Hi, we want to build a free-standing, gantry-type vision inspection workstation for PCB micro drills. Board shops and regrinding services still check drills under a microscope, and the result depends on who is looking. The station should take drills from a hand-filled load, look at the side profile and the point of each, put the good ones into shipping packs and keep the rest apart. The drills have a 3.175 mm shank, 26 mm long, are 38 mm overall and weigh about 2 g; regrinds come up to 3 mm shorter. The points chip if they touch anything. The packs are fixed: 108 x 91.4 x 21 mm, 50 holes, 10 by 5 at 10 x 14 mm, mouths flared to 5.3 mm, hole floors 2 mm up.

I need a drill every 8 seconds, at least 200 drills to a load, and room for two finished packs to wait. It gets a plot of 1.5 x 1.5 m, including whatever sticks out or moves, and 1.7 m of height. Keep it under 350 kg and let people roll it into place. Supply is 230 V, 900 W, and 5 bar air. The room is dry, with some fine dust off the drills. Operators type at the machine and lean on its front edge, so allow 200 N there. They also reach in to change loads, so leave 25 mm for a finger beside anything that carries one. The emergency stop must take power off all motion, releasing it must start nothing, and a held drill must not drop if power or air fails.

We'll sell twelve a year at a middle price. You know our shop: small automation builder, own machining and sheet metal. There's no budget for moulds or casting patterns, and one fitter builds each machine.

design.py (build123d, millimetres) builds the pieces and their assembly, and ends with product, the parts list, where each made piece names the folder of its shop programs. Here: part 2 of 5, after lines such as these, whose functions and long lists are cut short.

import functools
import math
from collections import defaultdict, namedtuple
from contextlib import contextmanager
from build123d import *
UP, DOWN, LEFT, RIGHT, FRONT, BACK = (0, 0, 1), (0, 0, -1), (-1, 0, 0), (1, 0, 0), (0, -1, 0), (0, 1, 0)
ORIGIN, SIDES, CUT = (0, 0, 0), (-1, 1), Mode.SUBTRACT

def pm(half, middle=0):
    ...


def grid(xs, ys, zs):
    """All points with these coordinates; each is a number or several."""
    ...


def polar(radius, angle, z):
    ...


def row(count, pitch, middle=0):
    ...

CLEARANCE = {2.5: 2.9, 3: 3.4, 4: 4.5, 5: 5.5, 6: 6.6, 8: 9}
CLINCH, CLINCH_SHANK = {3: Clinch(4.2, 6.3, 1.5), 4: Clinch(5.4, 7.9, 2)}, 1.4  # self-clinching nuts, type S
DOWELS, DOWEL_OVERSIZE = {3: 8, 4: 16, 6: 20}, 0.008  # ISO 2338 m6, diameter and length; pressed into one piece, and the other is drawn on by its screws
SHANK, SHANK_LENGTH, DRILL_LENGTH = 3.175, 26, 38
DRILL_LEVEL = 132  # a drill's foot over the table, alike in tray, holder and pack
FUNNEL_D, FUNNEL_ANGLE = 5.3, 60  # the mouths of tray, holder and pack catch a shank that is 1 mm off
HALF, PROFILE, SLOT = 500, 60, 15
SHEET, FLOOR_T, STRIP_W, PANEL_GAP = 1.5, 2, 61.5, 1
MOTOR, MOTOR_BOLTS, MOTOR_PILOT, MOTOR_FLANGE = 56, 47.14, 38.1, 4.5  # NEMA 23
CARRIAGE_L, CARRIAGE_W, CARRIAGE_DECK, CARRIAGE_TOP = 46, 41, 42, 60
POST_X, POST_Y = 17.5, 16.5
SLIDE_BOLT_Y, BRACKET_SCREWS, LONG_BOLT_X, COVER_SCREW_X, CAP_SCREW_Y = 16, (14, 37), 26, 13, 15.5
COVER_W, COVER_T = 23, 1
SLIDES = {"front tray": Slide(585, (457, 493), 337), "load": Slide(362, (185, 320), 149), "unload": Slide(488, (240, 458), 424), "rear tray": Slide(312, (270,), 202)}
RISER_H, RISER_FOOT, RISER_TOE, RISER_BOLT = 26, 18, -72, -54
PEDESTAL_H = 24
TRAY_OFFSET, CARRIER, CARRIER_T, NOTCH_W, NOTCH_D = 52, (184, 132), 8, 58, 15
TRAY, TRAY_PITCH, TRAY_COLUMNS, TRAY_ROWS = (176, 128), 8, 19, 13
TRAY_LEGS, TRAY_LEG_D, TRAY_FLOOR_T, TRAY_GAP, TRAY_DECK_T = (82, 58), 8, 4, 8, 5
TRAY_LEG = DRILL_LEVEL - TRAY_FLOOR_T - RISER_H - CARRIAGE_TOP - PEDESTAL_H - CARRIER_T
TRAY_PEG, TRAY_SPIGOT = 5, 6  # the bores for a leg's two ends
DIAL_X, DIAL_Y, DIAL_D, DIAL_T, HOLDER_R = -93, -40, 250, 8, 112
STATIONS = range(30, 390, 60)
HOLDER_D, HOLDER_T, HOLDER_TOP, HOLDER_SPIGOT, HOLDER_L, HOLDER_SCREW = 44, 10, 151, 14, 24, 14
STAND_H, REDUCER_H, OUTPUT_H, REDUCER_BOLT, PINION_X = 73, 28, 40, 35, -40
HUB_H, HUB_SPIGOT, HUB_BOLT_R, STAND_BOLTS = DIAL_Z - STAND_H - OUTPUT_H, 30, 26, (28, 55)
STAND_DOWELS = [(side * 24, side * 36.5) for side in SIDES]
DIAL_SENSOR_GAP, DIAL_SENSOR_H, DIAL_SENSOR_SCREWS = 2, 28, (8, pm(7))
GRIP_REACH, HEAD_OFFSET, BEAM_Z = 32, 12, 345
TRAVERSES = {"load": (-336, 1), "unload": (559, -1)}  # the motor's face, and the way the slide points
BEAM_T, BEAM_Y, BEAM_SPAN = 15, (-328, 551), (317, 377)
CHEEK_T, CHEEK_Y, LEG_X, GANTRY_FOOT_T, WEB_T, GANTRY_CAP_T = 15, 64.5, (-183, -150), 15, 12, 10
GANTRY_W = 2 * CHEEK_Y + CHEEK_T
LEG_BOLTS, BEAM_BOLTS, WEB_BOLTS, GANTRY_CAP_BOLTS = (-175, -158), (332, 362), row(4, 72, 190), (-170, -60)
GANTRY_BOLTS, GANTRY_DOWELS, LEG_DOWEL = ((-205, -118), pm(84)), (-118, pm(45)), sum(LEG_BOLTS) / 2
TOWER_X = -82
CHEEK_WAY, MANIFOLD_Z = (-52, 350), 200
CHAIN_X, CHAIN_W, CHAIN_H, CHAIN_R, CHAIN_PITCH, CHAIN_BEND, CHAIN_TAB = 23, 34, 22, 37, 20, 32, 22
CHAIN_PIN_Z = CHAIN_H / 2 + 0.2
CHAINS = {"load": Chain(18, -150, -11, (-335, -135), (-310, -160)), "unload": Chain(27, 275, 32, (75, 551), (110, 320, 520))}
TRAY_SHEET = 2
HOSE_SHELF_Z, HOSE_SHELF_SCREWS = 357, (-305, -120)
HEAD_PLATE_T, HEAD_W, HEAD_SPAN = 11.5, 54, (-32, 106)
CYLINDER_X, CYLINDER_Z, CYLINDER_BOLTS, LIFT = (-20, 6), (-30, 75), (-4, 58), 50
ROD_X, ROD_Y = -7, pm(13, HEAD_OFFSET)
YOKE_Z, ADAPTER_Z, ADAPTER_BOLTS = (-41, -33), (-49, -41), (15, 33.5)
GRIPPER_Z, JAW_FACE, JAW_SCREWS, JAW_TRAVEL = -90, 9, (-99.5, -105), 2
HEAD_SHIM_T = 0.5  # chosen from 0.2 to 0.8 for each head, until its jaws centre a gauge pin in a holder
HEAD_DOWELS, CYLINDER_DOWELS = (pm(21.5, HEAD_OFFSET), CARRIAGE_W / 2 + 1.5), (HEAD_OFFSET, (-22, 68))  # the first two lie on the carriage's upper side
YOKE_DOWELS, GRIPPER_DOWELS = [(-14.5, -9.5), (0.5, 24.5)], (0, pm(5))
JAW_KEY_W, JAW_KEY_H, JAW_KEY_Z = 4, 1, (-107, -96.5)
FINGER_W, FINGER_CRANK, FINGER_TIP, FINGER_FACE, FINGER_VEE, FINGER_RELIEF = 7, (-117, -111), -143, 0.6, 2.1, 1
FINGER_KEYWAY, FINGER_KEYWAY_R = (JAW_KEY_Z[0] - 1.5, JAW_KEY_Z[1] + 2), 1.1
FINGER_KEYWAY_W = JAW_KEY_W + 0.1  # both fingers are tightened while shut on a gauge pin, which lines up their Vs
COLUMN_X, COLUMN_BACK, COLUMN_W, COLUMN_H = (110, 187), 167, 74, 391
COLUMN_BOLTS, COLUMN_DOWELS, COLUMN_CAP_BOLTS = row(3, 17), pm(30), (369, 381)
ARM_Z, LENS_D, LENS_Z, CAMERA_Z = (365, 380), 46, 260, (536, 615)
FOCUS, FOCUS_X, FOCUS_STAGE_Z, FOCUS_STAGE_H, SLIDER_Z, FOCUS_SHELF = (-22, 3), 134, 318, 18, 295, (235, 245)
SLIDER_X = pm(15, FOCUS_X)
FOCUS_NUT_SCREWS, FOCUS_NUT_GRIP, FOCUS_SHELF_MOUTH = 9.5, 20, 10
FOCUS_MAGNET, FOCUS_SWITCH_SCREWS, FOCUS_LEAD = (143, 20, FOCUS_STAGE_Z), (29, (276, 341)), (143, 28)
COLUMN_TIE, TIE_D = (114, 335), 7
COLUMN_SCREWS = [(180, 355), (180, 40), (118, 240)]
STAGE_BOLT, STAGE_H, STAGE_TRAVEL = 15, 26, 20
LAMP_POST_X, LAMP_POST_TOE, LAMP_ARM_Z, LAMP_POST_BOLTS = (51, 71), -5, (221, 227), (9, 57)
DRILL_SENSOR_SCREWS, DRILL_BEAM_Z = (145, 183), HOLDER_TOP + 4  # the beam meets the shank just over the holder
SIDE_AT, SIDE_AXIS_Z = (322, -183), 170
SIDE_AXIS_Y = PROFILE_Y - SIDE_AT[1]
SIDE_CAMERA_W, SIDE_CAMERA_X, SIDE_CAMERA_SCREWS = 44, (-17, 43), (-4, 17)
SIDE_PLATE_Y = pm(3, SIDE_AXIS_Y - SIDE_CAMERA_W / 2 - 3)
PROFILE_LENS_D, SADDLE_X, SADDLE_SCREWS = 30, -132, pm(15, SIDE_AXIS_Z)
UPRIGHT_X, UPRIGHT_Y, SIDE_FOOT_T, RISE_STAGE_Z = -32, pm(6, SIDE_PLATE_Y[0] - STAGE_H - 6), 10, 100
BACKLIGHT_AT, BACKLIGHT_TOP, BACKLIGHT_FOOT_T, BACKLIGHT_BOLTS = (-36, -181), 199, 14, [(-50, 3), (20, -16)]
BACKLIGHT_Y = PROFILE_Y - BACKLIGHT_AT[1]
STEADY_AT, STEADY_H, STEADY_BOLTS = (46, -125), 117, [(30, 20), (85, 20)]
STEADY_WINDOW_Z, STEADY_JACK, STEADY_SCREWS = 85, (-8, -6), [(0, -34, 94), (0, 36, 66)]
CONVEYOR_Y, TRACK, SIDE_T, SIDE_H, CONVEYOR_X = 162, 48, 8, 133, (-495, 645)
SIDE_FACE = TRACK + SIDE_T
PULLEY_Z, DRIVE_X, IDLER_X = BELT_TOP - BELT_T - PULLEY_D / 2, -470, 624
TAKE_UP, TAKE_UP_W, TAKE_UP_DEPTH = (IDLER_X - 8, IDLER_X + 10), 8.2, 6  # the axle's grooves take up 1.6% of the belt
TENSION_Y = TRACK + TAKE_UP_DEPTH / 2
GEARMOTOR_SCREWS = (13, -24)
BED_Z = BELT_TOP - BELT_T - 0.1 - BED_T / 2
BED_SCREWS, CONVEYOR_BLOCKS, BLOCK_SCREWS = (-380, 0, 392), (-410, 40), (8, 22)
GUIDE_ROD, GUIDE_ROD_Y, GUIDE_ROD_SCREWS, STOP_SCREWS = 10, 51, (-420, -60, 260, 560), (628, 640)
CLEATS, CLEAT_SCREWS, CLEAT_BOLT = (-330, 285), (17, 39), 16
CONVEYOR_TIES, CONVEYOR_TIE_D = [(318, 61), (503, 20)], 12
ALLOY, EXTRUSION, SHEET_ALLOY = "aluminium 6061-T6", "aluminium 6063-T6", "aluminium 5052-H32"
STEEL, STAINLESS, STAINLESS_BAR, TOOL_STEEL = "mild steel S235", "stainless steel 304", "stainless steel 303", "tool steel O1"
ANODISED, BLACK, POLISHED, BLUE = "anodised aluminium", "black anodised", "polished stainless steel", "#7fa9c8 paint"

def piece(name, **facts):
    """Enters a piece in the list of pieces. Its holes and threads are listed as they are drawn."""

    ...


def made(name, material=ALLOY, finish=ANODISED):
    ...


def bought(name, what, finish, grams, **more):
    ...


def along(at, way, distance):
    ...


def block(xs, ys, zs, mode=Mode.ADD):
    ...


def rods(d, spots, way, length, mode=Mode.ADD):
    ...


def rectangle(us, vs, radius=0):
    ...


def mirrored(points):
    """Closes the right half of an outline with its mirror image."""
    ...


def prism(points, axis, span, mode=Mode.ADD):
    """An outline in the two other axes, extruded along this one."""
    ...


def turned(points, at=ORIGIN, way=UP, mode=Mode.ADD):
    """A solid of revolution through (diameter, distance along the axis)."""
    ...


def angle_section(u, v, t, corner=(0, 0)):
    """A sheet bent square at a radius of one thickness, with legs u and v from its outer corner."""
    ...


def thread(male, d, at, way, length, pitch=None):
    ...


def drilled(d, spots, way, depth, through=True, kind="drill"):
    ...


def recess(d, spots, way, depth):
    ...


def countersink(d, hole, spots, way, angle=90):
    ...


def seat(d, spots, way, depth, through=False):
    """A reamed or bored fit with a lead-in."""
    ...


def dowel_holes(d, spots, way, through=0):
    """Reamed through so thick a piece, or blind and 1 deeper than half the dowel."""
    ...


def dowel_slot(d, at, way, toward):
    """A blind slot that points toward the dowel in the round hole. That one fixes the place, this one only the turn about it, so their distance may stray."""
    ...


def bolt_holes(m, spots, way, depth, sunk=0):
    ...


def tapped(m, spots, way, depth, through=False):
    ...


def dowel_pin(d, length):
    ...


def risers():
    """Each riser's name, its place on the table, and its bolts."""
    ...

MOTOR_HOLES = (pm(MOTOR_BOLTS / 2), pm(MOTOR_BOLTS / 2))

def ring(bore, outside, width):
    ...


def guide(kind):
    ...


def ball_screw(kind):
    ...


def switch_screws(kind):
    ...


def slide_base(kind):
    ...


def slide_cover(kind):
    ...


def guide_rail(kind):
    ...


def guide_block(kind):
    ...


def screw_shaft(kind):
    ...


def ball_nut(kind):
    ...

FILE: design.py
def switch_rail(kind):
    start, end = switch_screws(kind)
    with BuildPart() as p:
        block((start - 5, end + 5), (-3, 0), pm(6))
        for x in (start + 13, start + 34, end - 13):  # limit, home, limit; the magnet trips a limit some 3 mm before the buffer
            block(pm(8, x), (-5, 0), pm(4))
        bolt_holes(3, grid((start, end), 0, 0), FRONT, 3)
    return p.part


for kind in SLIDES:
    title, length = kind.capitalize(), SLIDES[kind].length
    bought(f"{title} guide rail", guide(kind), "steel", round(1.5 * (length - 54)), material="steel")(functools.partial(guide_rail, kind))
    bought(f"{title} guide block", guide(kind), "steel", 71, material="steel")(functools.partial(guide_block, kind))
    bought(f"{title} ball screw", ball_screw(kind), "steel", round(0.55 * length), material="steel")(functools.partial(screw_shaft, kind))
    bought(f"{title} ball nut", ball_screw(kind), "steel", 50, material="steel")(functools.partial(ball_nut, kind))
    bought(f"{title} switch rail", f"sensor rail {length - 74} long with one home and two limit Hall sensors, 24 V", "black plastic", length // 8)(functools.partial(switch_rail, kind))


@made("Front tray base", EXTRUSION)
def make_front_tray_base():
    return slide_base("front tray")


@made("Rear tray base", EXTRUSION)
def make_rear_tray_base():
    return slide_base("rear tray")


@made("Load base", EXTRUSION)
def make_load_base():
    return slide_base("load")


@made("Unload base", EXTRUSION)
def make_unload_base():
    return slide_base("unload")


@made("Front tray cover", STAINLESS, POLISHED)
def make_front_tray_cover():
    return slide_cover("front tray")


@made("Rear tray cover", STAINLESS, POLISHED)
def make_rear_tray_cover():
    return slide_cover("rear tray")


@made("Load cover", STAINLESS, POLISHED)
def make_load_cover():
    return slide_cover("load")


@made("Unload cover", STAINLESS, POLISHED)
def make_unload_cover():
    return slide_cover("unload")


# ---------------------------------------------------------------- tray stations


def riser(xs, mounts, bolts):
    with BuildPart() as p:
        prism([(RISER_TOE, 0), (28, 0), (28, RISER_H), (-28, RISER_H), (-28, RISER_FOOT), (RISER_TOE, RISER_FOOT)], "X", xs)
        chamfer(p.edges().filter_by(Axis.Z).group_by(Axis.Y)[0], 4)
        tapped(4, grid(mounts, pm(SLIDE_BOLT_Y), RISER_H), DOWN, 10)
        bolt_holes(8, grid(bolts, RISER_BOLT, RISER_FOOT), DOWN, RISER_FOOT)
    return p.part


@made("Riser")
def make_riser():
    return riser((-10, 34), 0, risers()[0][2])


@made("Tray pedestal")
def make_tray_pedestal():
    with BuildPart() as p:
        prism(rectangle(pm(CARRIAGE_L / 2), pm(CARRIAGE_W / 2 + 2), 2), "Z", (0, PEDESTAL_H))
        bolt_holes(4, grid(pm(POST_X), pm(POST_Y), PEDESTAL_H), DOWN, PEDESTAL_H)
    return p.part


@made("Wide riser")
def make_wide_riser():
    near, far = SLIDES["front tray"].mounts
    return riser(pm(68), pm((far - near) / 2), risers()[-1][2])


def tray_corners(z):
    return grid(pm(TRAY_LEGS[0]), pm(TRAY_LEGS[1]), z)


@made("Tray carrier")
def make_tray_carrier():
    x, y = CARRIER[0] / 2, CARRIER[1] / 2
    with BuildPart() as p:
        prism(rectangle(pm(x), pm(y), 5), "Z", (0, CARRIER_T))
        for side in SIDES:  # finger notches
            prism(rectangle(pm(NOTCH_W / 2), pm(NOTCH_D, side * y), 6), "Z", (0, CARRIER_T), CUT)
            prism(rectangle(pm(NOTCH_D, side * x), pm(NOTCH_W / 2), 6), "Z", (0, CARRIER_T), CUT)
        corners = tray_corners(CARRIER_T)
        seat(TRAY_PEG, corners[::3], DOWN, CARRIER_T, True)  # one diagonal locates the tray, the other only bears it
        bolt_holes(TRAY_PEG, corners[1:3], DOWN, CARRIER_T)
        bolt_holes(4, grid(pm(POST_X, -TRAY_OFFSET), pm(POST_Y), CARRIER_T), DOWN, CARRIER_T, 4)
    return p.part


# The peg is parallel for 1.2 only, so that a tilted tray comes free; the spigot centres floor and deck
TRAY_LEG_TOP = TRAY_LEG + TRAY_FLOOR_T + TRAY_GAP + TRAY_DECK_T - 1
TRAY_LEG_PROFILE = [(3, -5), (TRAY_PEG - 0.1, -1.2), (TRAY_PEG - 0.1, 0), (TRAY_LEG_D, 0), (TRAY_LEG_D, TRAY_LEG),
                    (TRAY_SPIGOT - 0.03, TRAY_LEG), (TRAY_SPIGOT - 0.03, TRAY_LEG_TOP - 0.5), (TRAY_SPIGOT - 0.6, TRAY_LEG_TOP)]


@made("Tray leg", STAINLESS_BAR, "stainless steel")
def make_tray_leg():
    with BuildPart() as p:
        turned(TRAY_LEG_PROFILE)
        tapped(4, [(0, 0, TRAY_LEG_TOP)], DOWN, 9)
    return p.part


def spacer(d, bore, length):
    with BuildPart() as p:
        rods(d, [ORIGIN], UP, length)
        drilled(bore, [(0, 0, length)], DOWN, length)
    return p.part


@made("Tray spacer", STAINLESS_BAR, "stainless steel")
def make_tray_spacer():
    return spacer(TRAY_LEG_D, TRAY_SPIGOT + 0.1, TRAY_GAP)


def tray_plate(thickness):
    prism(rectangle(pm(TRAY[0] / 2), pm(TRAY[1] / 2), 3), "Z", (0, thickness))
    drilled(TRAY_SPIGOT, tray_corners(thickness), DOWN, thickness)


@made("Tray floor", "phenolic laminate", "#b9802e plastic")
def make_tray_floor():
    with BuildPart() as p:
        tray_plate(TRAY_FLOOR_T)
    return p.part


@made("Tray deck", "phenolic laminate", "#b9802e plastic")
def make_tray_deck():
    places = grid(row(TRAY_COLUMNS, TRAY_PITCH), row(TRAY_ROWS, TRAY_PITCH), TRAY_DECK_T)
    with BuildPart() as p:
        tray_plate(TRAY_DECK_T)
        drilled(3.3, places, DOWN, TRAY_DECK_T)  # 3.175 shanks
        countersink(FUNNEL_D, 3.3, places, DOWN, FUNNEL_ANGLE)
    return p.part


@functools.cache
def drill_shape():
    with BuildPart() as p:
        turned([(SHANK, 0), (SHANK, SHANK_LENGTH), (1, SHANK_LENGTH + 4), (1, DRILL_LENGTH)])
    return p.part


def drills(spots):
    with Locations(*spots):
        add(drill_shape())


@bought("Drill", "PCB micro drill 3.175 x 38", "chrome", 2, material="steel", prop=True)
def make_drill():
    with BuildPart() as p:
        drills([ORIGIN])
    return p.part


@bought("Incoming drills", "lot of 171 PCB micro drills", "chrome", 342, material="steel", prop=True)
def make_incoming_drills():
    with BuildPart() as p:
        drills(grid(row(TRAY_COLUMNS, TRAY_PITCH), row(TRAY_ROWS, TRAY_PITCH)[:9], 0))
    return p.part


@bought("Sorted drills", "lot of 60 PCB micro drills", "chrome", 120, material="steel", prop=True)
def make_sorted_drills():
    with BuildPart() as p:
        drills(grid(row(TRAY_COLUMNS, TRAY_PITCH)[9:], row(TRAY_ROWS, TRAY_PITCH)[:6], 0))
    return p.part


# ---------------------------------------------------------------- dial

REDUCER = "hollow rotary reducer 85, 18:1, with crossed-roller output bearing"
HUB_DOWEL = polar(HUB_BOLT_R, 0, 0)[:2]


def hub_bolts(z):
    return [polar(HUB_BOLT_R, angle, z) for angle in range(45, 360, 90)]


def output_profile(play):
    """Roller ring, gear wheel and table of the reducer's output."""
    return [(50 + play, 3 - play / 2), (50 + play, 17 - play), (74 + 3 * play, 17 - play), (74 + 3 * play, 24 + play / 2), (70 + play, 24 + play / 2), (70 + play, OUTPUT_H)]


@bought("Reducer housing", REDUCER, "black paint", 650, material="aluminium")
def make_reducer_housing():
    with BuildPart() as p:
        prism(rectangle((-70, 43), pm(43), 5), "Z", (0, REDUCER_H))
        turned(output_profile(0.1), mode=CUT)
        rods(HUB_SPIGOT, [ORIGIN], UP, 3, CUT)
        turned([(MOTOR_PILOT, 0), (MOTOR_PILOT, 2), (14.1, 2), (14.1, 16.1), (5.3, 16.1), (5.3, 24.5)], (PINION_X, 0, 0), UP, CUT)
        bolt_holes(5, grid(pm(REDUCER_BOLT), pm(REDUCER_BOLT), 0), UP, REDUCER_H)
        drilled(6, [(-70, 0, 11)], RIGHT, 25)
        dowel_holes(4, [(*at, 0) for at in STAND_DOWELS], UP)
        tapped(4, grid(pm(MOTOR_BOLTS / 2, PINION_X), MOTOR_HOLES[1], 0), UP, 7)
    return p.part


@bought("Reducer output", REDUCER, "steel", 520, material="steel")
def make_reducer_output():
    with BuildPart() as p:
        turned(output_profile(0))
        rods(HUB_SPIGOT, [ORIGIN], UP, OUTPUT_H, CUT)
        tapped(5, hub_bolts(OUTPUT_H), DOWN, 10)
        seat(4, [(*HUB_DOWEL, OUTPUT_H)], DOWN, 8)
    return p.part


@bought("Reducer pinion", REDUCER, "steel", 15, material="steel")
def make_reducer_pinion():
    with BuildPart() as p:
        turned([(14, 3), (14, 16), (5, 16), (5, 24)])
        rods(8, [ORIGIN], UP, 14.6, CUT)
        tapped(3, [(-7, 0, 11)], RIGHT, 4, True)
    return p.part


@made("Dial stand")
def make_dial_stand():
    with BuildPart() as p:
        prism([(29, 0), (64, 0), (64, 12), (44, 12), (44, STAND_H), (29, STAND_H)], "X", pm(43))
        tapped(5, grid(pm(REDUCER_BOLT), REDUCER_BOLT, STAND_H), DOWN, 14)
        bolt_holes(6, grid(pm(STAND_BOLTS[0]), STAND_BOLTS[1], 0), UP, 12)
        dowel_holes(4, [(*STAND_DOWELS[1], 0)], UP)
        dowel_holes(4, [(*STAND_DOWELS[1], STAND_H)], DOWN)
    return p.part


SPIGOT = HUB_SPIGOT - 0.04
HUB_PROFILE = [(SPIGOT - 1, -6), (SPIGOT, -5.5), (SPIGOT, 0), (70, 0), (70, HUB_H), (SPIGOT, HUB_H), (SPIGOT, HUB_H + 7), (SPIGOT - 1, HUB_H + 7.5)]


@made("Dial hub", ALLOY, BLACK)
def make_dial_hub():
    with BuildPart() as p:
        turned(HUB_PROFILE)
        bolt_holes(5, hub_bolts(HUB_H), DOWN, HUB_H)
        seat(4, [(*HUB_DOWEL, HUB_H)], DOWN, HUB_H, True)
    return p.part


@piece("Dowel", bought="ISO2338 4x32")
def make_dowel():
    return dowel_pin(4, 32)


def holder_place(angle):
    return Rot(0, 0, angle) * Pos(HOLDER_R, 0, DIAL_T)


def holder_screws():
    return [tuple((holder_place(angle) * Pos(0, y, 0)).position) for angle in STATIONS for y in pm(HOLDER_SCREW)]


@made("Dial plate", "steel C45", "nickel-plated steel")
def make_dial_plate():
    with BuildPart() as p:
        rods(DIAL_D, [ORIGIN], UP, DIAL_T)
        seat(HUB_SPIGOT, [(0, 0, DIAL_T)], DOWN, DIAL_T, True)
        seat(HOLDER_SPIGOT, [polar(HOLDER_R, angle, DIAL_T) for angle in STATIONS], DOWN, DIAL_T, True)
        seat(4, [(*HUB_DOWEL, DIAL_T)], DOWN, DIAL_T, True)
        bolt_holes(5, hub_bolts(DIAL_T), DOWN, DIAL_T, 5)
        tapped(3, holder_screws(), DOWN, DIAL_T, True)
    return p.part


HOLDER_PROFILE = [(HOLDER_SPIGOT - 1, HOLDER_T - HOLDER_L), (HOLDER_SPIGOT - 0.03, HOLDER_T - HOLDER_L + 0.5), (HOLDER_SPIGOT - 0.03, 0), (HOLDER_D, 0), (HOLDER_D, HOLDER_T - 0.5), (HOLDER_D - 1, HOLDER_T)]


@made("Holder", "free-cutting steel 11SMnPb30", "blackened steel")
def make_holder():
    with BuildPart() as p:
        turned(HOLDER_PROFILE)
        seat(8, [(0, 0, HOLDER_T - HOLDER_L)], UP, HOLDER_L, True)
        recess(INSERT_HEAD + 0.5, [(0, 0, HOLDER_T)], DOWN, INSERT_HEAD_T)
        bolt_holes(3, grid(0, pm(HOLDER_SCREW), HOLDER_T), DOWN, HOLDER_T, 4)
    return p.part


INSERT_D, INSERT_BORE, INSERT_HEAD, INSERT_HEAD_T = 8.025, 3.22, 10, 2  # s6 outside; inside for the 3.175 shank
INSERT_DEPTH = HOLDER_TOP - DRILL_LEVEL
INSERT_PROFILE = [(INSERT_HEAD, 0), (INSERT_HEAD, INSERT_HEAD_T), (INSERT_D, INSERT_HEAD_T), (INSERT_D, HOLDER_L - 1), (7.4, HOLDER_L)]


@made("Holder insert", TOOL_STEEL, "steel")
def make_holder_insert():
    with BuildPart() as p:
        turned(INSERT_PROFILE)
        drilled(INSERT_BORE, [ORIGIN], UP, INSERT_DEPTH, False, "fit")
        countersink(FUNNEL_D, INSERT_BORE, [ORIGIN], UP, FUNNEL_ANGLE)
        drilled(2.6, [ORIGIN], UP, HOLDER_L)
    return p.part


@made("Steady foot")
def make_steady_foot():
    with BuildPart() as p:
        prism([(0, 0), (104, 0), (104, 42), (100, 42), (100, 53), (0, 53)], "Y", (-3, 43))
        bolt_holes(6, [(x, y, 53) for x, y in STEADY_BOLTS], DOWN, 53, 25)
        tapped(5, grid(0, (8, 32), 30), RIGHT, 12)
    return p.part


@made("Steady block")
def make_steady_block():
    with BuildPart() as p:
        prism(mirrored([(43, 0), (43, STEADY_H), (25, STEADY_H), (25, STEADY_WINDOW_Z, 8)]), "X", (-36, 0))
        tapped(5, [(*STEADY_JACK, STEADY_WINDOW_Z)], DOWN, 11)
        tapped(5, STEADY_SCREWS, LEFT, 12)
        bolt_holes(5, grid(-36, (8, 32), 30), RIGHT, 36, 16)
        tapped(4, grid(-20, pm(34), STEADY_H), DOWN, 10)
    return p.part


# From the dial's axis: the sensor looks along the radius at the rim of the holder in the side station
DIAL_SENSOR_AT = Rot(0, 0, STATIONS[-1]) * Pos(HOLDER_R + HOLDER_D / 2 + DIAL_SENSOR_GAP, 0, STEADY_H + 8)


@made("Steady plate")
def make_steady_plate():
    sensor = Pos(DIAL_X - STEADY_AT[0], DIAL_Y - STEADY_AT[1], -STEADY_H) * DIAL_SENSOR_AT
    with BuildPart() as p:
        prism(rectangle((-30, 4), pm(42), 3), "Z", (0, 8))
        bolt_holes(4, grid(-20, pm(34), 8), DOWN, 8, 4.5)
        tapped(3, [tuple((sensor * Pos(at)).position) for at in grid(*DIAL_SENSOR_SCREWS, 0)], DOWN, 8, True)
    return p.part


@bought("Dial sensor", "inductive proximity sensor, block type, 5 mm range, 24 V", "grey plastic", 20)
def make_dial_sensor():
    with BuildPart() as p:
        prism(rectangle((1, 15), pm(11), 1.5), "Z", (0, DIAL_SENSOR_H))
        rods(11, [(0, 0, HOLDER_TOP - HOLDER_T / 2 - DIAL_SENSOR_AT.position.Z)], RIGHT, 1)  # its active face
        bolt_holes(3, grid(*DIAL_SENSOR_SCREWS, DIAL_SENSOR_H), DOWN, DIAL_SENSOR_H, 4)
    return p.part


# ---------------------------------------------------------------- gantry


@made("Gantry foot")
def make_gantry_foot():
    front, rear = grid(*GANTRY_DOWELS, 0)
    with BuildPart() as p:
        prism(rectangle((-218, -105), pm(97), 5), "Z", (0, GANTRY_FOOT_T))
        bolt_holes(8, grid(*GANTRY_BOLTS, 0), UP, GANTRY_FOOT_T)
        bolt_holes(6, grid(LEG_BOLTS, pm(CHEEK_Y), 0), UP, GANTRY_FOOT_T, 7)
        dowel_holes(6, [front], UP, GANTRY_FOOT_T)
        dowel_slot(6, rear, UP, FRONT)
        dowel_holes(4, grid(LEG_DOWEL, pm(CHEEK_Y), 0), UP, GANTRY_FOOT_T)
    return p.part


@made("Gantry cheek")
def make_gantry_cheek():
    (back, front), (low, top) = LEG_X, BEAM_SPAN
    with BuildPart() as p:
        prism([(back, GANTRY_FOOT_T), (front, GANTRY_FOOT_T), (front, low, 8), (-BEAM_T, low), (-BEAM_T, top), (back, top)], "Y", pm(CHEEK_T / 2))
        drilled(20, [(CHEEK_WAY[0], CHEEK_T / 2, CHEEK_WAY[1])], FRONT, CHEEK_T)
        tapped(6, grid(LEG_BOLTS, 0, GANTRY_FOOT_T), UP, 15)
        seat(4, [(LEG_DOWEL, 0, GANTRY_FOOT_T)], UP, DOWELS[4] / 2 + 3)
        tapped(6, grid(-BEAM_T, 0, BEAM_BOLTS) + grid(front, 0, WEB_BOLTS), LEFT, 15)
        tapped(6, grid(GANTRY_CAP_BOLTS, 0, top), DOWN, 15)
    return p.part


@made("Gantry web")
def make_gantry_web():
    with BuildPart() as p:
        block((0, WEB_T), pm(GANTRY_W / 2), (GANTRY_FOOT_T, BEAM_SPAN[0] - 9))
        bolt_holes(6, grid(WEB_T, pm(CHEEK_Y), WEB_BOLTS), LEFT, WEB_T, 7)
        tapped(4, grid(WEB_T, pm(40), MANIFOLD_Z), LEFT, WEB_T, True)
    return p.part


@made("Gantry cap")
def make_gantry_cap():
    with BuildPart() as p:
        block((LEG_X[0], -42), pm(GANTRY_W / 2), (0, GANTRY_CAP_T))
        bolt_holes(6, grid(GANTRY_CAP_BOLTS, pm(CHEEK_Y), GANTRY_CAP_T), DOWN, GANTRY_CAP_T, 6)
        tapped(4, grid(TOWER_X, pm(34), GANTRY_CAP_T), DOWN, GANTRY_CAP_T, True)
        drilled(12, [(TOWER_X, 0, GANTRY_CAP_T)], DOWN, GANTRY_CAP_T)
    return p.part


@made("Beam")
def make_beam():
    with BuildPart() as p:
        block((-BEAM_T, 0), BEAM_Y, BEAM_SPAN)
        bolt_holes(6, grid(0, pm(CHEEK_Y), BEAM_BOLTS), LEFT, BEAM_T, 7)
        for kind, (start, way) in TRAVERSES.items():
            tapped(4, grid(0, [start + way * x for x in (LONG_BOLT_X, *SLIDES[kind].mounts)], pm(SLIDE_BOLT_Y, BEAM_Z)), LEFT, BEAM_T, True)
            tapped(4, grid(-BEAM_T / 2, CHAINS[kind].screws, BEAM_SPAN[1]), DOWN, 8)
        tapped(4, grid(0, HOSE_SHELF_SCREWS, HOSE_SHELF_Z + 12), LEFT, BEAM_T, True)
    return p.part


def anchor_nuts(kind):
    return grid(pm(8, CHAIN_X), CHAINS[kind].anchor, 0)


def chain_tray(kind):
    with BuildPart() as p:
        prism(rectangle((-BEAM_T, 47), CHAINS[kind].tray, 2), "Z", (0, TRAY_SHEET))
        bolt_holes(4, grid(-BEAM_T / 2, CHAINS[kind].screws, TRAY_SHEET), DOWN, TRAY_SHEET)
        drilled(CLINCH[3].hole, anchor_nuts(kind), UP, TRAY_SHEET)
    return p.part


@made("Load chain tray", STAINLESS, POLISHED)
def make_load_chain_tray():
    return chain_tray("load")


@made("Unload chain tray", STAINLESS, POLISHED)
def make_unload_chain_tray():
    return chain_tray("unload")


DRAG_CHAIN = "drag chain 18 x 26, R37, pitch 20, with pivoting end brackets"


def knuckles(y, pins):
    """Half of a chain's hinge on either side: inner cheeks with pins, or outer cheeks with bores."""
    for side in SIDES:
        middle, way = (side * (CHAIN_W / 2 - 2), y, 0), (-side if pins else side, 0, 0)
        rods(17, [middle], way, 2)
        rods(17.4, [along(middle, way, -3)], way, 3.1, CUT)
        rods(6 if pins else 6.2, [along(middle, way, -2)], way, 4, Mode.ADD if pins else CUT)


def chain_sides(points):
    for side in SIDES:
        prism(points, "X", pm(2, side * (CHAIN_W / 2 - 2)))


@bought("Chain link", DRAG_CHAIN, "black plastic", 5, material="PA6")
def make_chain_link():
    half, end = CHAIN_H / 2, CHAIN_PITCH / 2 - 0.05
    stop = end - half * math.tan(math.radians(CHAIN_BEND / 2))
    with BuildPart() as p:
        chain_sides([(y - CHAIN_PITCH / 2, z) for y, z in mirrored([(end, -half), (end, 0), (stop, half)])])
        for z in pm(half - 1):
            block(pm(CHAIN_W / 2), pm(5.5, -CHAIN_PITCH / 2), pm(1, z))
        knuckles(0, False)
        knuckles(-CHAIN_PITCH, True)
    return p.part


def chain_end(pins):
    foot, end = -CHAIN_PIN_Z, CHAIN_TAB + 6
    with BuildPart() as p:
        chain_sides([(0, -5), (15, -5), (15, foot), (end, foot), (end, foot + 2), (15, 5), (2, 5), (0, 0)])
        block(pm(CHAIN_W / 2), (15, end), (foot, foot + 2))
        knuckles(0, pins)
        bolt_holes(3, grid(pm(8), CHAIN_TAB, foot), UP, 2)
    return p.part


@bought("Chain fixed end", DRAG_CHAIN, "black plastic", 4, material="PA6")
def make_chain_fixed_end():
    return chain_end(True)


@bought("Chain moving end", DRAG_CHAIN, "black plastic", 4, material="PA6")
def make_chain_moving_end():
    return chain_end(False)


@made("Hose shelf", STAINLESS, POLISHED)
def make_hose_shelf():
    bend, nose = 2 * SHEET, -380
    with BuildPart() as p:
        prism([(-bend, nose + bend), (-bend, -90), (-88, -90, 3), (-88, -330, 3), (-42, nose + 12), (-42, nose + bend)], "Z", (0, SHEET))
        prism(angle_section(-8, 19, SHEET), "Y", (-325, -90))
        prism(angle_section(8, -50, SHEET, (nose, SHEET)), "X", (-42, -bend))
        fillet(p.edges().filter_by(Axis.X).group_by(Axis.Z)[-1] + p.edges().filter_by(Axis.Y).group_by(Axis.Z)[0], 3)
        bolt_holes(4, grid(0, HOSE_SHELF_SCREWS, 12), LEFT, SHEET)
    return p.part


TOWER = "tower lamp 56, red, amber and green LED, 24 V 3 W"
TOWER_TIERS, TOWER_TIER = {"Green": 43, "Amber": 106, "Red": 169}, 52


@bought("Tower lamp", TOWER, "white plastic", 260, material="ABS")
def make_tower_lamp():
    grooves = [point for z in TOWER_TIERS.values() for point in ((56, z), (50, z), (50, z + TOWER_TIER), (56, z + TOWER_TIER))]
    with BuildPart() as p:
        turned([(78, 0), (78, 4), (22, 4), (22, 18), (56, 24), *grooves, (56, 229), (50, 232)])
        bolt_holes(4, grid(0, pm(34), 0), UP, 4)
    return p.part


for colour, finish in (("Green", "#1f9068 plastic"), ("Amber", "#e8871c plastic"), ("Red", "#f5402c plastic")):
    bought(f"{colour} lens", TOWER, finish, 25, material="PC")(lambda: ring(50, 56, TOWER_TIER))

VALVES = row(4, 16)


@bought("Valve manifold", "manifold with four 5/3 solenoid valves 24 V 1 W, centre vented, and pilot check valves on both ports", "aluminium", 520)
def make_valve_manifold():
    with BuildPart() as p:
        block((-18, 0), pm(46), pm(28))
        for y in VALVES:
            block((-42, -18), pm(7.5, y), pm(45))
            rods(7, grid((-4.5, -13), y, 28), UP, 8)
        bolt_holes(4, grid(0, pm(40), 0), LEFT, 18)
    return p.part


# ---------------------------------------------------------------- heads

HEAD_Y = pm(HEAD_W / 2, HEAD_OFFSET)
HEAD_PLATE_X = (HEAD_SHIM_T - GRIP_REACH, HEAD_SHIM_T + HEAD_PLATE_T - GRIP_REACH)
HEAD_TOP_SCREWS = (sum(HEAD_PLATE_X) / 2, pm(18, HEAD_OFFSET))
LOWER_DOWEL, UPPER_DOWEL = grid(HEAD_PLATE_X[1], *CYLINDER_DOWELS)  # the first is pressed into the plate, the second into the cylinder

@made("Head plate")
def make_head_plate():
    with BuildPart() as p:
        block(HEAD_PLATE_X, HEAD_Y, HEAD_SPAN)
        bolt_holes(4, grid(HEAD_PLATE_X[1], pm(POST_X, HEAD_OFFSET), pm(POST_Y)), LEFT, HEAD_PLATE_T, 4.2)
        tapped(4, grid(HEAD_PLATE_X[1], HEAD_OFFSET, CYLINDER_BOLTS), LEFT, HEAD_PLATE_T, True)
        tapped(4, grid(*HEAD_TOP_SCREWS, HEAD_SPAN[1]), DOWN, 10)
        dowel_holes(3, grid(HEAD_PLATE_X[1], *HEAD_DOWELS) + [LOWER_DOWEL], LEFT, HEAD_PLATE_T)
        dowel_slot(3, UPPER_DOWEL, LEFT, DOWN)
    return p.part


@made("Head shim", STAINLESS, "stainless steel")
def make_head_shim():
    with BuildPart() as p:
        prism(rectangle(pm(CARRIAGE_L / 2, HEAD_OFFSET), pm(CARRIAGE_W / 2 - 0.3), 2), "X", (-GRIP_REACH, HEAD_PLATE_X[0]))
        bolt_holes(4, grid(HEAD_PLATE_X[0], pm(POST_X, HEAD_OFFSET), pm(POST_Y)), LEFT, HEAD_SHIM_T)
    return p.part


CHAIN_ON_HEAD = CHAIN_X - CARRIAGE_TOP - GRIP_REACH


@made("Chain bracket", STAINLESS, POLISHED)
def make_chain_bracket():
    with BuildPart() as p:
        prism(rectangle((CHAIN_ON_HEAD - 20, HEAD_PLATE_X[1]), (-20, HEAD_Y[1]), 2), "Z", (0, TRAY_SHEET))
        bolt_holes(4, grid(*HEAD_TOP_SCREWS, TRAY_SHEET), DOWN, TRAY_SHEET)
        drilled(CLINCH[3].hole, grid(pm(8, CHAIN_ON_HEAD), [chain.on_head for chain in CHAINS.values()], 0), UP, TRAY_SHEET)
    return p.part


CYLINDER = "guided twin-rod air cylinder 16 x 50 with flow controls and two reed sensors"
PISTON_Z, CYLINDER_PORTS = (36, 46), (-2, 52)
REEDS = (sum(PISTON_Z) / 2 - LIFT, sum(PISTON_Z) / 2)


@bought("Lift cylinder", CYLINDER, "aluminium", 270, material="aluminium")
def make_lift_cylinder():
    with BuildPart() as p:
        prism(rectangle(CYLINDER_X, HEAD_Y, 1.5), "Z", CYLINDER_Z)
        rods(8.06, grid(ROD_X, ROD_Y, CYLINDER_Z[0]), UP, 20, CUT)
        rods(16, grid(ROD_X, ROD_Y, PISTON_Z[1]), DOWN, LIFT + PISTON_Z[1] - PISTON_Z[0], CUT)
        for y in pm(22, HEAD_OFFSET):  # sensor grooves
            block((CYLINDER_X[1] - 3, CYLINDER_X[1]), pm(1.5, y), CYLINDER_Z, CUT)
        for z in CYLINDER_PORTS:  # flow controls
            turned([(9, 0), (9, 13), (5, 13), (5, 17), (7, 17), (7, 21)], (ROD_X, HEAD_Y[0], z), FRONT)
            rods(8, [(ROD_X, HEAD_Y[0] - 8, z)], UP, 16)
        for z in REEDS:
            block((CYLINDER_X[1] - 3, CYLINDER_X[1] + 1), pm(1.5, HEAD_OFFSET + 22), pm(11, z))
        bolt_holes(4, grid(CYLINDER_X[1], HEAD_OFFSET, CYLINDER_BOLTS), LEFT, CYLINDER_X[1] - CYLINDER_X[0], 4.5)
        dowel_holes(3, grid(CYLINDER_X[0], *CYLINDER_DOWELS), RIGHT)
    return p.part


@bought("Lift rods", CYLINDER, "steel", 95, material="steel")
def make_lift_rods():
    with BuildPart() as p:
        block(pm(12, ROD_X), pm(HEAD_W / 2 - 0.5, HEAD_OFFSET), YOKE_Z)
        rods(8, grid(ROD_X, ROD_Y, YOKE_Z[1]), UP, PISTON_Z[0] - YOKE_Z[1])
        rods(15.9, grid(ROD_X, ROD_Y, PISTON_Z[0]), UP, PISTON_Z[1] - PISTON_Z[0])
        tapped(4, grid(ROD_X, ADAPTER_BOLTS, YOKE_Z[0]), UP, YOKE_Z[1] - YOKE_Z[0], True)
        dowel_holes(3, [(*at, YOKE_Z[0]) for at in YOKE_DOWELS], UP, YOKE_Z[1] - YOKE_Z[0])
    return p.part


@made("Gripper adapter")
def make_gripper_adapter():
    low, top = ADAPTER_Z
    with BuildPart() as p:
        prism(rectangle((-19, 15), HEAD_Y, 2), "Z", ADAPTER_Z)
        bolt_holes(3, grid(pm(9), 0, top), DOWN, top - low, 3.5)
        bolt_holes(4, grid(ROD_X, ADAPTER_BOLTS, top), DOWN, top - low)
        dowel_holes(3, [(*at, top) for at in YOKE_DOWELS] + grid(*GRIPPER_DOWELS, top), DOWN, top - low)
    return p.part


GRIPPER = "parallel gripper air cylinder, 10 bore, 4 stroke, jaws linked by rack and pinion"
GRIPPER_PORTS = (-58, -72)


@bought("Gripper", GRIPPER, "aluminium", 50, material="aluminium")
def make_gripper():
    with BuildPart() as p:
        prism(rectangle(pm(13.5), pm(8.5), 1), "Z", (GRIPPER_Z, ADAPTER_Z[0]))
        block(pm(16), pm(7), (GRIPPER_Z - 6, GRIPPER_Z))
        block(pm(11.5 + JAW_TRAVEL), pm(5.55), (GRIPPER_Z - 4.05, GRIPPER_Z - 0.95), CUT)
        for side in SIDES:
            block((side * (JAW_FACE - 4), side * (JAW_FACE + JAW_TRAVEL)), pm(4.05), (GRIPPER_Z - 6, GRIPPER_Z - 4), CUT)
            block(pm(1.5, side * 5), (-8.5, -6), (GRIPPER_Z + 2, ADAPTER_Z[0]), CUT)
        rods(8, grid(13.5, 0, GRIPPER_PORTS), RIGHT, 11)
        rods(7, grid(20, 0, GRIPPER_PORTS), FRONT, 10)
        tapped(3, grid(pm(9), 0, ADAPTER_Z[0]), DOWN, 7)
        dowel_holes(3, grid(*GRIPPER_DOWELS, ADAPTER_Z[0]), DOWN)
    return p.part


@bought("Gripper jaw", GRIPPER, "steel", 5, material="steel")
def make_gripper_jaw():
    with BuildPart() as p:
        block((3, 11), pm(5.5), (GRIPPER_Z - 4, GRIPPER_Z - 1))
        block((-2.5, 3), (0.3, 5.5), (GRIPPER_Z - 4, GRIPPER_Z - 1))  # its rack
        block((JAW_FACE - 4, JAW_FACE), pm(4), (GRIPPER_Z - 18, GRIPPER_Z - 4))
        block((JAW_FACE, JAW_FACE + JAW_KEY_H), pm(JAW_KEY_W / 2 - 0.01), JAW_KEY_Z)
        tapped(2.5, grid(JAW_FACE + JAW_KEY_H, 0, JAW_SCREWS), LEFT, 4 + JAW_KEY_H, True)
    return p.part


@made("Finger", TOOL_STEEL, "steel")
def make_finger():
    (low, high), top, back = FINGER_CRANK, GRIPPER_Z - 6.5, JAW_FACE + 4
    with BuildPart() as p:
        prism([(JAW_FACE, top), (back, top), (back, low, 4), (3.8, low, 2.2), (3.8, FINGER_TIP), (FINGER_FACE, FINGER_TIP), (FINGER_FACE, high), (JAW_FACE, high, 2.2)], "Y", pm(FINGER_W / 2))
        prism([(0, -FINGER_VEE), (FINGER_VEE, 0), (0, FINGER_VEE)], "Z", (FINGER_TIP, high), CUT)  # centres the 3.175 shank
        rods(FINGER_RELIEF, [(FINGER_VEE - 0.2, 0, FINGER_TIP)], UP, high - FINGER_TIP, CUT)
        prism(rectangle(pm(FINGER_KEYWAY_W / 2), FINGER_KEYWAY, FINGER_KEYWAY_R), "X", (JAW_FACE, JAW_FACE + JAW_KEY_H), CUT)  # takes the jaw's key, in line with the V
        bolt_holes(2.5, grid(JAW_FACE, 0, JAW_SCREWS), RIGHT, 4)
    return p.part


# ---------------------------------------------------------------- point camera


def stage_base(length, width, height, travel, m):
    """A stage travels along x. Its slide's tongue runs in a closed T-way, whose ends are the stops."""
    way = pm((length - travel - 8) / 2 + travel / 2)
    block(pm(length / 2), pm(width / 2), (0, height / 2 - 0.05))
    block(way, pm(9.05), (1.95, 6.05), CUT)
    block(way, pm(6.05), (6, height / 2), CUT)
    tapped(m, grid(pm(STAGE_BOLT), pm(STAGE_BOLT), 0), UP, 2 * m)


def stage_slide(length, width, height, travel, m):
    tongue = pm((length - travel - 8) / 2)
    with BuildPart() as p:
        block(pm(length / 2), pm(width / 2), (height / 2, height))
        prism(mirrored([(9, 2), (9, 6), (6, 6), (6, height / 2)]), "X", tongue)
        tapped(m, grid(pm(STAGE_BOLT), pm(STAGE_BOLT), height), DOWN, 2 * m)
    return p.part


FOCUS_TABLE, FOCUS_STAGE = "crossed-roller slide table 40 x 80", (80, 40, FOCUS_STAGE_H, FOCUS[1] - FOCUS[0], 3)
HAND_STAGE, SIDE_STAGE = "dovetail slide stage 44 x 56 with self-locking worm knob", (56, 44, STAGE_H, STAGE_TRAVEL, 4)
FOCUS_DRIVE = "stepper motor NEMA 17, 48 V 1.2 A, 0.3 N m, with lead screw Tr8 x 2 and nut"


@bought("Focus table base", FOCUS_TABLE, "steel", 150, material="steel")
def make_focus_table_base():
    with BuildPart() as p:
        stage_base(*FOCUS_STAGE)
    return p.part


@bought("Focus table slide", FOCUS_TABLE, "steel", 190, material="steel")
def make_focus_table_slide():
    return stage_slide(*FOCUS_STAGE)


@bought("Focus motor", FOCUS_DRIVE, "black paint", 230, material="steel")
def make_focus_motor():
    with BuildPart() as p:
        prism(rectangle(pm(21), pm(21), 4), "Z", (-40, 0))
        rods(21.95, [ORIGIN], UP, 2)
        turned([(20.2, -34.1), (20.2, -7.9), (8.1, -7.9), (8.1, 2)], mode=CUT)
        tapped(3, grid(pm(15.5), pm(15.5), 0), DOWN, 5)
    return p.part


@bought("Focus screw", FOCUS_DRIVE, "steel", 95, material="steel")
def make_focus_screw():
    with BuildPart() as p:
        turned([(20, -34), (20, -8), (8, -8), (8, 89), (6, 90)])
    return p.part


@bought("Focus nut", FOCUS_DRIVE, "brass", 14, material="brass")
def make_focus_nut():
    with BuildPart() as p:
        turned([(25.4, -4), (25.4, 0), (10.2, 0), (10.2, 11)])
        rods(8.1, [(0, 0, -4)], UP, 15, CUT)
        tapped(3, grid(pm(FOCUS_NUT_SCREWS), 0, 0), DOWN, 4, True)
    return p.part


@bought("Focus switches", "sensor block with two Hall sensors, home and limit, 24 V", "black plastic", 20)
def make_focus_switches():
    (x, y, z), (screw_y, (low, top)) = FOCUS_MAGNET, FOCUS_SWITCH_SCREWS
    with BuildPart() as p:
        block((COLUMN_BACK - 3, COLUMN_BACK), pm(5, screw_y), (low - 5, top + 5))
        block((x - 6, COLUMN_BACK), pm(5, screw_y), (low + 10, top - 10))
        for end in FOCUS:  # each trips 1.5 before its end of the travel; the upper one is also the home
            block(pm(4, x), (y + 2, screw_y), pm(4, z + end + math.copysign(2.5, end)))
        bolt_holes(3, grid(COLUMN_BACK, *FOCUS_SWITCH_SCREWS), LEFT, 3)
    return p.part


@made("Column")
def make_column():
    face, t = COLUMN_X[1], COLUMN_X[1] - COLUMN_BACK
    front, rear = grid(COLUMN_BACK + t / 2, COLUMN_DOWELS, 0)
    with BuildPart() as p:
        block((COLUMN_BACK, face), pm(COLUMN_W / 2), (0, COLUMN_H))
        tapped(8, grid(COLUMN_BACK + t / 2, COLUMN_BOLTS, 0), UP, 18)
        dowel_holes(6, [front], UP)
        dowel_slot(6, rear, UP, FRONT)
        tapped(3, grid(COLUMN_BACK, *FOCUS_SWITCH_SCREWS), RIGHT, 8)
        bolt_holes(5, grid(face, pm(24), (*COLUMN_CAP_BOLTS, sum(FOCUS_SHELF) / 2)), LEFT, t, 5)
        bolt_holes(3, grid(face, pm(STAGE_BOLT), pm(STAGE_BOLT, FOCUS_STAGE_Z + sum(FOCUS) / 2)), LEFT, t, 4.5)
        for side in SIDES:
            tapped(3, [(x, side * COLUMN_W / 2, z) for x, z in COLUMN_SCREWS[:2]], (0, -side, 0), 7)
    return p.part


@made("Column cap")
def make_column_cap():
    with BuildPart() as p:
        block((COLUMN_X[0], COLUMN_BACK), pm(COLUMN_W / 2), (COLUMN_H - 6, COLUMN_H))
        block((SLIDER_X[1] + 2, COLUMN_BACK), pm(COLUMN_W / 2), (COLUMN_H - 28, COLUMN_H))
        tapped(5, grid(COLUMN_BACK, pm(24), COLUMN_CAP_BOLTS), LEFT, 11.5)
    return p.part


@made("Focus shelf")
def make_focus_shelf():
    low, top = FOCUS_SHELF
    with BuildPart() as p:
        block((COLUMN_X[0], COLUMN_BACK), pm(COLUMN_W / 2), FOCUS_SHELF)
        seat(22, [(FOCUS_X, 0, low)], UP, top - low, True)  # NEMA 17
        block((COLUMN_X[0], FOCUS_X), pm(FOCUS_SHELF_MOUTH / 2), FOCUS_SHELF, CUT)  # lets the lead screw in with its nut on
        bolt_holes(3, grid(pm(15.5, FOCUS_X), pm(15.5), top), DOWN, top - low, 4)
        tapped(5, grid(COLUMN_BACK, pm(24), (low + top) / 2), LEFT, 12)
        for side in SIDES:
            tapped(3, [(COLUMN_SCREWS[2][0], side * COLUMN_W / 2, COLUMN_SCREWS[2][1])], (0, -side, 0), 7)
    return p.part


ARM_BOLTS = (pm(8, FOCUS_X), pm(13))


@made("Focus slider")
def make_focus_slider():
    with BuildPart() as p:
        block(SLIDER_X, pm(20), (SLIDER_Z, ARM_Z[0]))
        drilled(10.5, [(FOCUS_X, 0, SLIDER_Z)], UP, ARM_Z[0] - SLIDER_Z)
        drilled(CLEARANCE[3], grid(pm(FOCUS_NUT_SCREWS, FOCUS_X), 0, SLIDER_Z), UP, FOCUS_NUT_GRIP + 1, False)
        recess(6, grid(pm(FOCUS_NUT_SCREWS, FOCUS_X), 0, ARM_Z[0]), DOWN, ARM_Z[0] - SLIDER_Z - FOCUS_NUT_GRIP)
        recess(6.1, [FOCUS_MAGNET], FRONT, 3)
        bolt_holes(3, grid(SLIDER_X[0], pm(STAGE_BOLT), pm(STAGE_BOLT, FOCUS_STAGE_Z)), RIGHT, 30, 4.5)
        tapped(5, grid(*ARM_BOLTS, ARM_Z[0]), DOWN, 14)
    return p.part


ARM_CLAMP_X, ARM_END, ARM_W, ARM_SLIT = -30, -38, 64, 1.5


@made("Lens arm")
def make_lens_arm():
    low, top = ARM_Z
    with BuildPart() as p:
        prism(rectangle((ARM_END, SLIDER_X[1]), pm(ARM_W / 2), 2), "Z", ARM_Z)
        seat(LENS_D, [(0, 0, top)], DOWN, top - low, True)
        bolt_holes(5, grid(*ARM_BOLTS, top), DOWN, top - low, 6)
        bolt_holes(5, [(ARM_CLAMP_X, ARM_W / 2, (low + top) / 2)], FRONT, ARM_W / 2, 14)
        tapped(5, [(ARM_CLAMP_X, 0, (low + top) / 2)], FRONT, 15)
        block((ARM_END, 0), pm(ARM_SLIT / 2), ARM_Z, CUT)
    return p.part


@made("Column cover", STAINLESS, POLISHED)
def make_column_cover():
    with BuildPart() as p:
        prism(rectangle(COLUMN_X, (1, COLUMN_H), 1), "Y", pm(COVER_T / 2))
        bolt_holes(3, [(x, COVER_T / 2, z) for x, z in (*COLUMN_SCREWS, COLUMN_TIE)], FRONT, COVER_T)
    return p.part


@made("Cover tie", STAINLESS_BAR, "stainless steel")
def make_cover_tie():
    with BuildPart() as p:
        rods(TIE_D, [ORIGIN], UP, COLUMN_W)
        tapped(3, [ORIGIN], UP, 7)
        tapped(3, [(0, 0, COLUMN_W)], DOWN, 7)
    return p.part


C_MOUNT, C_PITCH = 25.4, 0.794  # C-mount, 1 inch x 32


@bought("Point lens", "zoom microscope lens with coaxial light, C-mount", "black paint", 620, material="aluminium")
def make_point_lens():
    top, collar, fit = CAMERA_Z[0] - LENS_Z, ARM_Z[1] - LENS_Z, LENS_D - 0.04
    with BuildPart() as p:
        turned([(28, 2), (30, 0), (41, 0), (44, 2), (44, 19), (42, 20), (42, 42), (40, 43), (40, 68), (fit, 71), (fit, collar), (50, collar), (49, collar + 27), (44, collar + 29),
                (43, 241), (41, 242), (43, 243), (42, 264), (30, 267), (30, top), (C_MOUNT, top), (C_MOUNT, top + 4)])
        thread(True, C_MOUNT, (0, 0, top), UP, 4, C_PITCH)
    return p.part


def camera(width, length):
    prism(rectangle(pm(width / 2), pm(width / 2), 2), "Z", (0, length))
    turned([(12, length), (12, length + 14), (9, length + 15), (8, length + 28)])  # plug
    rods(9, [(11, 11, length)], UP, 6)
    rods(C_MOUNT, [ORIGIN], UP, 6, CUT)
    thread(False, C_MOUNT, ORIGIN, UP, 6, C_PITCH)


@bought("Point camera", "CCD camera 1.4 megapixel, C-mount, 12 V 3 W", "black paint", 160)
def make_point_camera():
    with BuildPart() as p:
        camera(38, CAMERA_Z[1] - CAMERA_Z[0])
    return p.part


LAMP_ARM_BOLTS = (pm(5, sum(LAMP_POST_X) / 2), 0)


@made("Lamp post", ALLOY, BLACK)
def make_lamp_post():
    left, right = LAMP_POST_X
    with BuildPart() as p:
        prism([(LAMP_POST_TOE, 0), (right, 0), (right, LAMP_ARM_Z[0]), (left, LAMP_ARM_Z[0]), (left, 120, 7), (LAMP_POST_TOE, 120)], "Y", pm(6))
        tapped(5, grid(LAMP_POST_BOLTS, 0, 0), UP, 13)
        tapped(4, grid(*LAMP_ARM_BOLTS, LAMP_ARM_Z[0]), DOWN, 9)
        tapped(3, grid(left, 0, DRILL_SENSOR_SCREWS), RIGHT, 8)
    return p.part


@made("Lamp arm")
def make_lamp_arm():
    low, top = LAMP_ARM_Z
    with BuildPart() as p:
        prism(rectangle((-28, LAMP_POST_X[1] + 2), pm(27), 3), "Z", LAMP_ARM_Z)
        drilled(24, [(0, 0, top)], DOWN, top - low)
        bolt_holes(4, grid(*LAMP_ARM_BOLTS, top), DOWN, top - low)
        bolt_holes(3, grid(pm(20), 0, top), DOWN, top - low)
    return p.part


@bought("Ring light", "LED ring light 50, white, 24 V 3 W", "black paint", 70, material="aluminium")
def make_ring_light():
    with BuildPart() as p:
        rods(50, [ORIGIN], DOWN, 32)
        turned([(24, 0), (24, 20), (44, 32)], ORIGIN, DOWN, CUT)
        tapped(3, grid(pm(20), 0, 0), DOWN, 8)
    return p.part


@bought("Drill sensor", "reflex light sensor for drill presence, 20 to 50 range, 24 V", "white plastic", 25)
def make_drill_sensor():
    with BuildPart() as p:
        block((-14, 0), pm(6), (DRILL_SENSOR_SCREWS[0] - 10, DRILL_SENSOR_SCREWS[1] + 10))
        rods(7, [(-14, 0, DRILL_BEAM_Z)], LEFT, 0.5)  # its lens
        bolt_holes(3, grid(0, 0, DRILL_SENSOR_SCREWS), LEFT, 14)
    return p.part


# ---------------------------------------------------------------- profile camera and backlight


@bought("Hand stage base", HAND_STAGE, BLACK, 110, material="aluminium")
def make_hand_stage_base():
    with BuildPart() as p:
        stage_base(*SIDE_STAGE)
        turned([(6, 0), (6, 18), (12, 18), (12, 31), (10, 32)], (0, -22, 6.5), FRONT)
    return p.part


@bought("Hand stage slide", HAND_STAGE, BLACK, 90, material="aluminium")
def make_hand_stage_slide():
    return stage_slide(*SIDE_STAGE)


UPRIGHT_BOLTS = ((UPRIGHT_X - 15, UPRIGHT_X + 2), sum(UPRIGHT_Y) / 2)


@made("Camera foot", ALLOY, BLACK)
def make_camera_foot():
    with BuildPart() as p:
        prism(rectangle((UPRIGHT_X - 22, 22), (-22, UPRIGHT_Y[1] + 2), 2), "Z", (0, SIDE_FOOT_T))
        bolt_holes(4, grid(pm(STAGE_BOLT), pm(STAGE_BOLT), SIDE_FOOT_T), DOWN, SIDE_FOOT_T, 4)
        bolt_holes(5, grid(*UPRIGHT_BOLTS, 0), UP, SIDE_FOOT_T, 5)
    return p.part


@made("Camera upright", ALLOY, BLACK)
def make_camera_upright():
    low = STAGE_H + SIDE_FOOT_T
    with BuildPart() as p:
        block(pm(22, UPRIGHT_X), UPRIGHT_Y, (low, RISE_STAGE_Z + 30))
        bolt_holes(4, grid(pm(STAGE_BOLT, UPRIGHT_X), UPRIGHT_Y[0], pm(STAGE_BOLT, RISE_STAGE_Z)), BACK, 12, 6)
        tapped(5, grid(*UPRIGHT_BOLTS, low), UP, 14)
    return p.part


@made("Camera plate", ALLOY, BLACK)
def make_camera_plate():
    (left, right), (low, top), face = pm(22, UPRIGHT_X), pm(24, SIDE_AXIS_Z), SIDE_PLATE_Y[1]
    with BuildPart() as p:
        prism([(left, RISE_STAGE_Z - 24), (right, RISE_STAGE_Z - 24), (right, low, 3), (37, low, 2), (37, top, 2), (-138, top, 2), (-138, low, 2), (left, low, 3)], "Y", SIDE_PLATE_Y)
        bolt_holes(4, grid(pm(STAGE_BOLT, UPRIGHT_X), face, pm(STAGE_BOLT, RISE_STAGE_Z)) + grid(SIDE_CAMERA_SCREWS, face, SIDE_AXIS_Z), FRONT, 6)
        bolt_holes(3, grid(SADDLE_X, face, SADDLE_SCREWS), FRONT, 6)
    return p.part


@made("Lens saddle", ALLOY, BLACK)
def make_lens_saddle():
    with BuildPart() as p:
        block(pm(6, SADDLE_X), (SIDE_PLATE_Y[1], SIDE_AXIS_Y - 5), pm(20, SIDE_AXIS_Z))
        rods(PROFILE_LENS_D + 0.2, [(SADDLE_X - 6, SIDE_AXIS_Y, SIDE_AXIS_Z)], RIGHT, 12, CUT)
        tapped(3, grid(SADDLE_X, SIDE_PLATE_Y[1], SADDLE_SCREWS), BACK, 8)
    return p.part


@bought("Profile camera", "CCD camera 44 x 44, C-mount, 12 V 3 W", "white paint", 190)
def make_profile_camera():
    with BuildPart() as p:
        camera(SIDE_CAMERA_W, SIDE_CAMERA_X[1] - SIDE_CAMERA_X[0])
        tapped(4, grid(-SIDE_CAMERA_W / 2, 0, [x - SIDE_CAMERA_X[0] for x in SIDE_CAMERA_SCREWS]), RIGHT, 8)
    return p.part


@bought("Profile lens", "telecentric lens with focusing ring, 95 working distance, C-mount", "black paint", 240, material="aluminium")
def make_profile_lens():
    with BuildPart() as p:
        turned([(C_MOUNT, -4), (C_MOUNT, 0), (PROFILE_LENS_D, 0), (PROFILE_LENS_D, 132), (27, 133), (27, 140), (33, 142), (33, 178), (29, 180), (28, 198), (22, 206), (18, 206), (18, 204)], ORIGIN, LEFT)
        thread(True, C_MOUNT, ORIGIN, RIGHT, 4, C_PITCH)
    return p.part


@made("Backlight foot", ALLOY, BLACK)
def make_backlight_foot():
    with BuildPart() as p:
        prism([(-60, -6), (-4, -6, 5), (-4, -27), (36, -27), (36, 12), (-60, 12)], "Z", (0, BACKLIGHT_FOOT_T))
        bolt_holes(5, [(x, y, 0) for x, y in BACKLIGHT_BOLTS], UP, BACKLIGHT_FOOT_T)
        bolt_holes(3, grid(pm(4), 0, 0), UP, BACKLIGHT_FOOT_T, 4)
    return p.part


@made("Backlight post", ALLOY, BLACK)
def make_backlight_post():
    with BuildPart() as p:
        block(pm(8), pm(5), (BACKLIGHT_FOOT_T, BACKLIGHT_TOP))
        tapped(3, grid(pm(4), 0, BACKLIGHT_FOOT_T), UP, 8)
        tapped(3, grid(pm(4), 0, BACKLIGHT_TOP), DOWN, 8)
    return p.part


@made("Backlight arm", ALLOY, BLACK)
def make_backlight_arm():
    with BuildPart() as p:
        block(pm(8), (-5, BACKLIGHT_Y + 22), (0, 6))
        bolt_holes(3, grid(pm(4), 0, 6) + grid(0, pm(12, BACKLIGHT_Y), 6), DOWN, 6)
    return p.part


BACKLIGHT = "LED backlight 32 x 36, red, 24 V 1 W"


@bought("Backlight", BACKLIGHT, "black paint", 45, material="aluminium")
def make_backlight():
    with BuildPart() as p:
        block(pm(7), pm(20), (-46, 0))
        block((5, 7), pm(17), (-43, -4), CUT)
        tapped(3, grid(-1, pm(12), 0), DOWN, 8)
    return p.part


@bought("Backlight window", BACKLIGHT, "#ff5a4a plastic", 3, material="acrylic")
def make_backlight_window():
    with BuildPart() as p:
        block((5, 7), pm(17), (-43, -4))
    return p.part


@bought("Light controller", "two-channel LED light controller, 24 V", "#6c6e74 paint", 320)
def make_light_controller():
    with BuildPart() as p:
        prism(rectangle(pm(34), (0, 36), 2), "X", pm(55))
        for x in pm(55):  # the hood stands proud of the end panels
            prism(rectangle(pm(33), (1, 35), 1), "X", pm(1.5, x), CUT)
        turned([(8, -2), (8, 5), (15, 5), (14, 19)], (55, 12, 24), RIGHT)
        block((53, 56), pm(6, -18), pm(9, 20))  # rocker switch
        rods(5, grid(pm(45), -34, 6), FRONT, 1)
    return p.part


@bought("Tie mount", "self-adhesive cable tie mount 19 x 19", "white plastic", 1, material="ABS")
def make_tie_mount():
    with BuildPart() as p:
        prism(rectangle(pm(9.5), pm(9.5), 2), "Z", (0, 2))
        block(pm(4), pm(4), (2, 5))
        block(pm(4), pm(2), (2, 3.5), CUT)
    return p.part


# ---------------------------------------------------------------- conveyor


def conveyor_side(side):
    (left, right), face, inward = CONVEYOR_X, side * SIDE_FACE, (0, -side, 0)
    span = sorted((side * TRACK, face))
    prism([(left, 0), (HALF, 0), (right, 104, 4), (right, SIDE_H, 2), (left, SIDE_H, 4)], "Y", span)
    block(TAKE_UP, (side * TRACK, side * (TRACK + TAKE_UP_DEPTH)), pm(TAKE_UP_W / 2, PULLEY_Z), CUT)
    rods(TAKE_UP_W, grid(TAKE_UP, side * TRACK, PULLEY_Z), (0, side, 0), TAKE_UP_DEPTH, CUT)
    drilled(7, [(IDLER_X, face, PULLEY_Z)], inward, SIDE_T)
    bolt_holes(6, [(x, face, z) for x, z in CONVEYOR_TIES], inward, SIDE_T)
    tapped(4, grid(CLEATS, face, CLEAT_SCREWS), inward, SIDE_T, True)
    bolt_holes(6, grid(CONVEYOR_BLOCKS, face, BLOCK_SCREWS), inward, SIDE_T)
    bolt_holes(4, grid(BED_SCREWS, face, BED_Z), inward, SIDE_T)
    bolt_holes(3, [(right, side * TENSION_Y, PULLEY_Z)], LEFT, right - TAKE_UP[1])
    tapped(3, grid(GUIDE_ROD_SCREWS, side * GUIDE_ROD_Y, SIDE_H), DOWN, 8)


def gearmotor_screws(y):
    return grid(pm(GEARMOTOR_SCREWS[0], DRIVE_X), y, PULLEY_Z + GEARMOTOR_SCREWS[1])
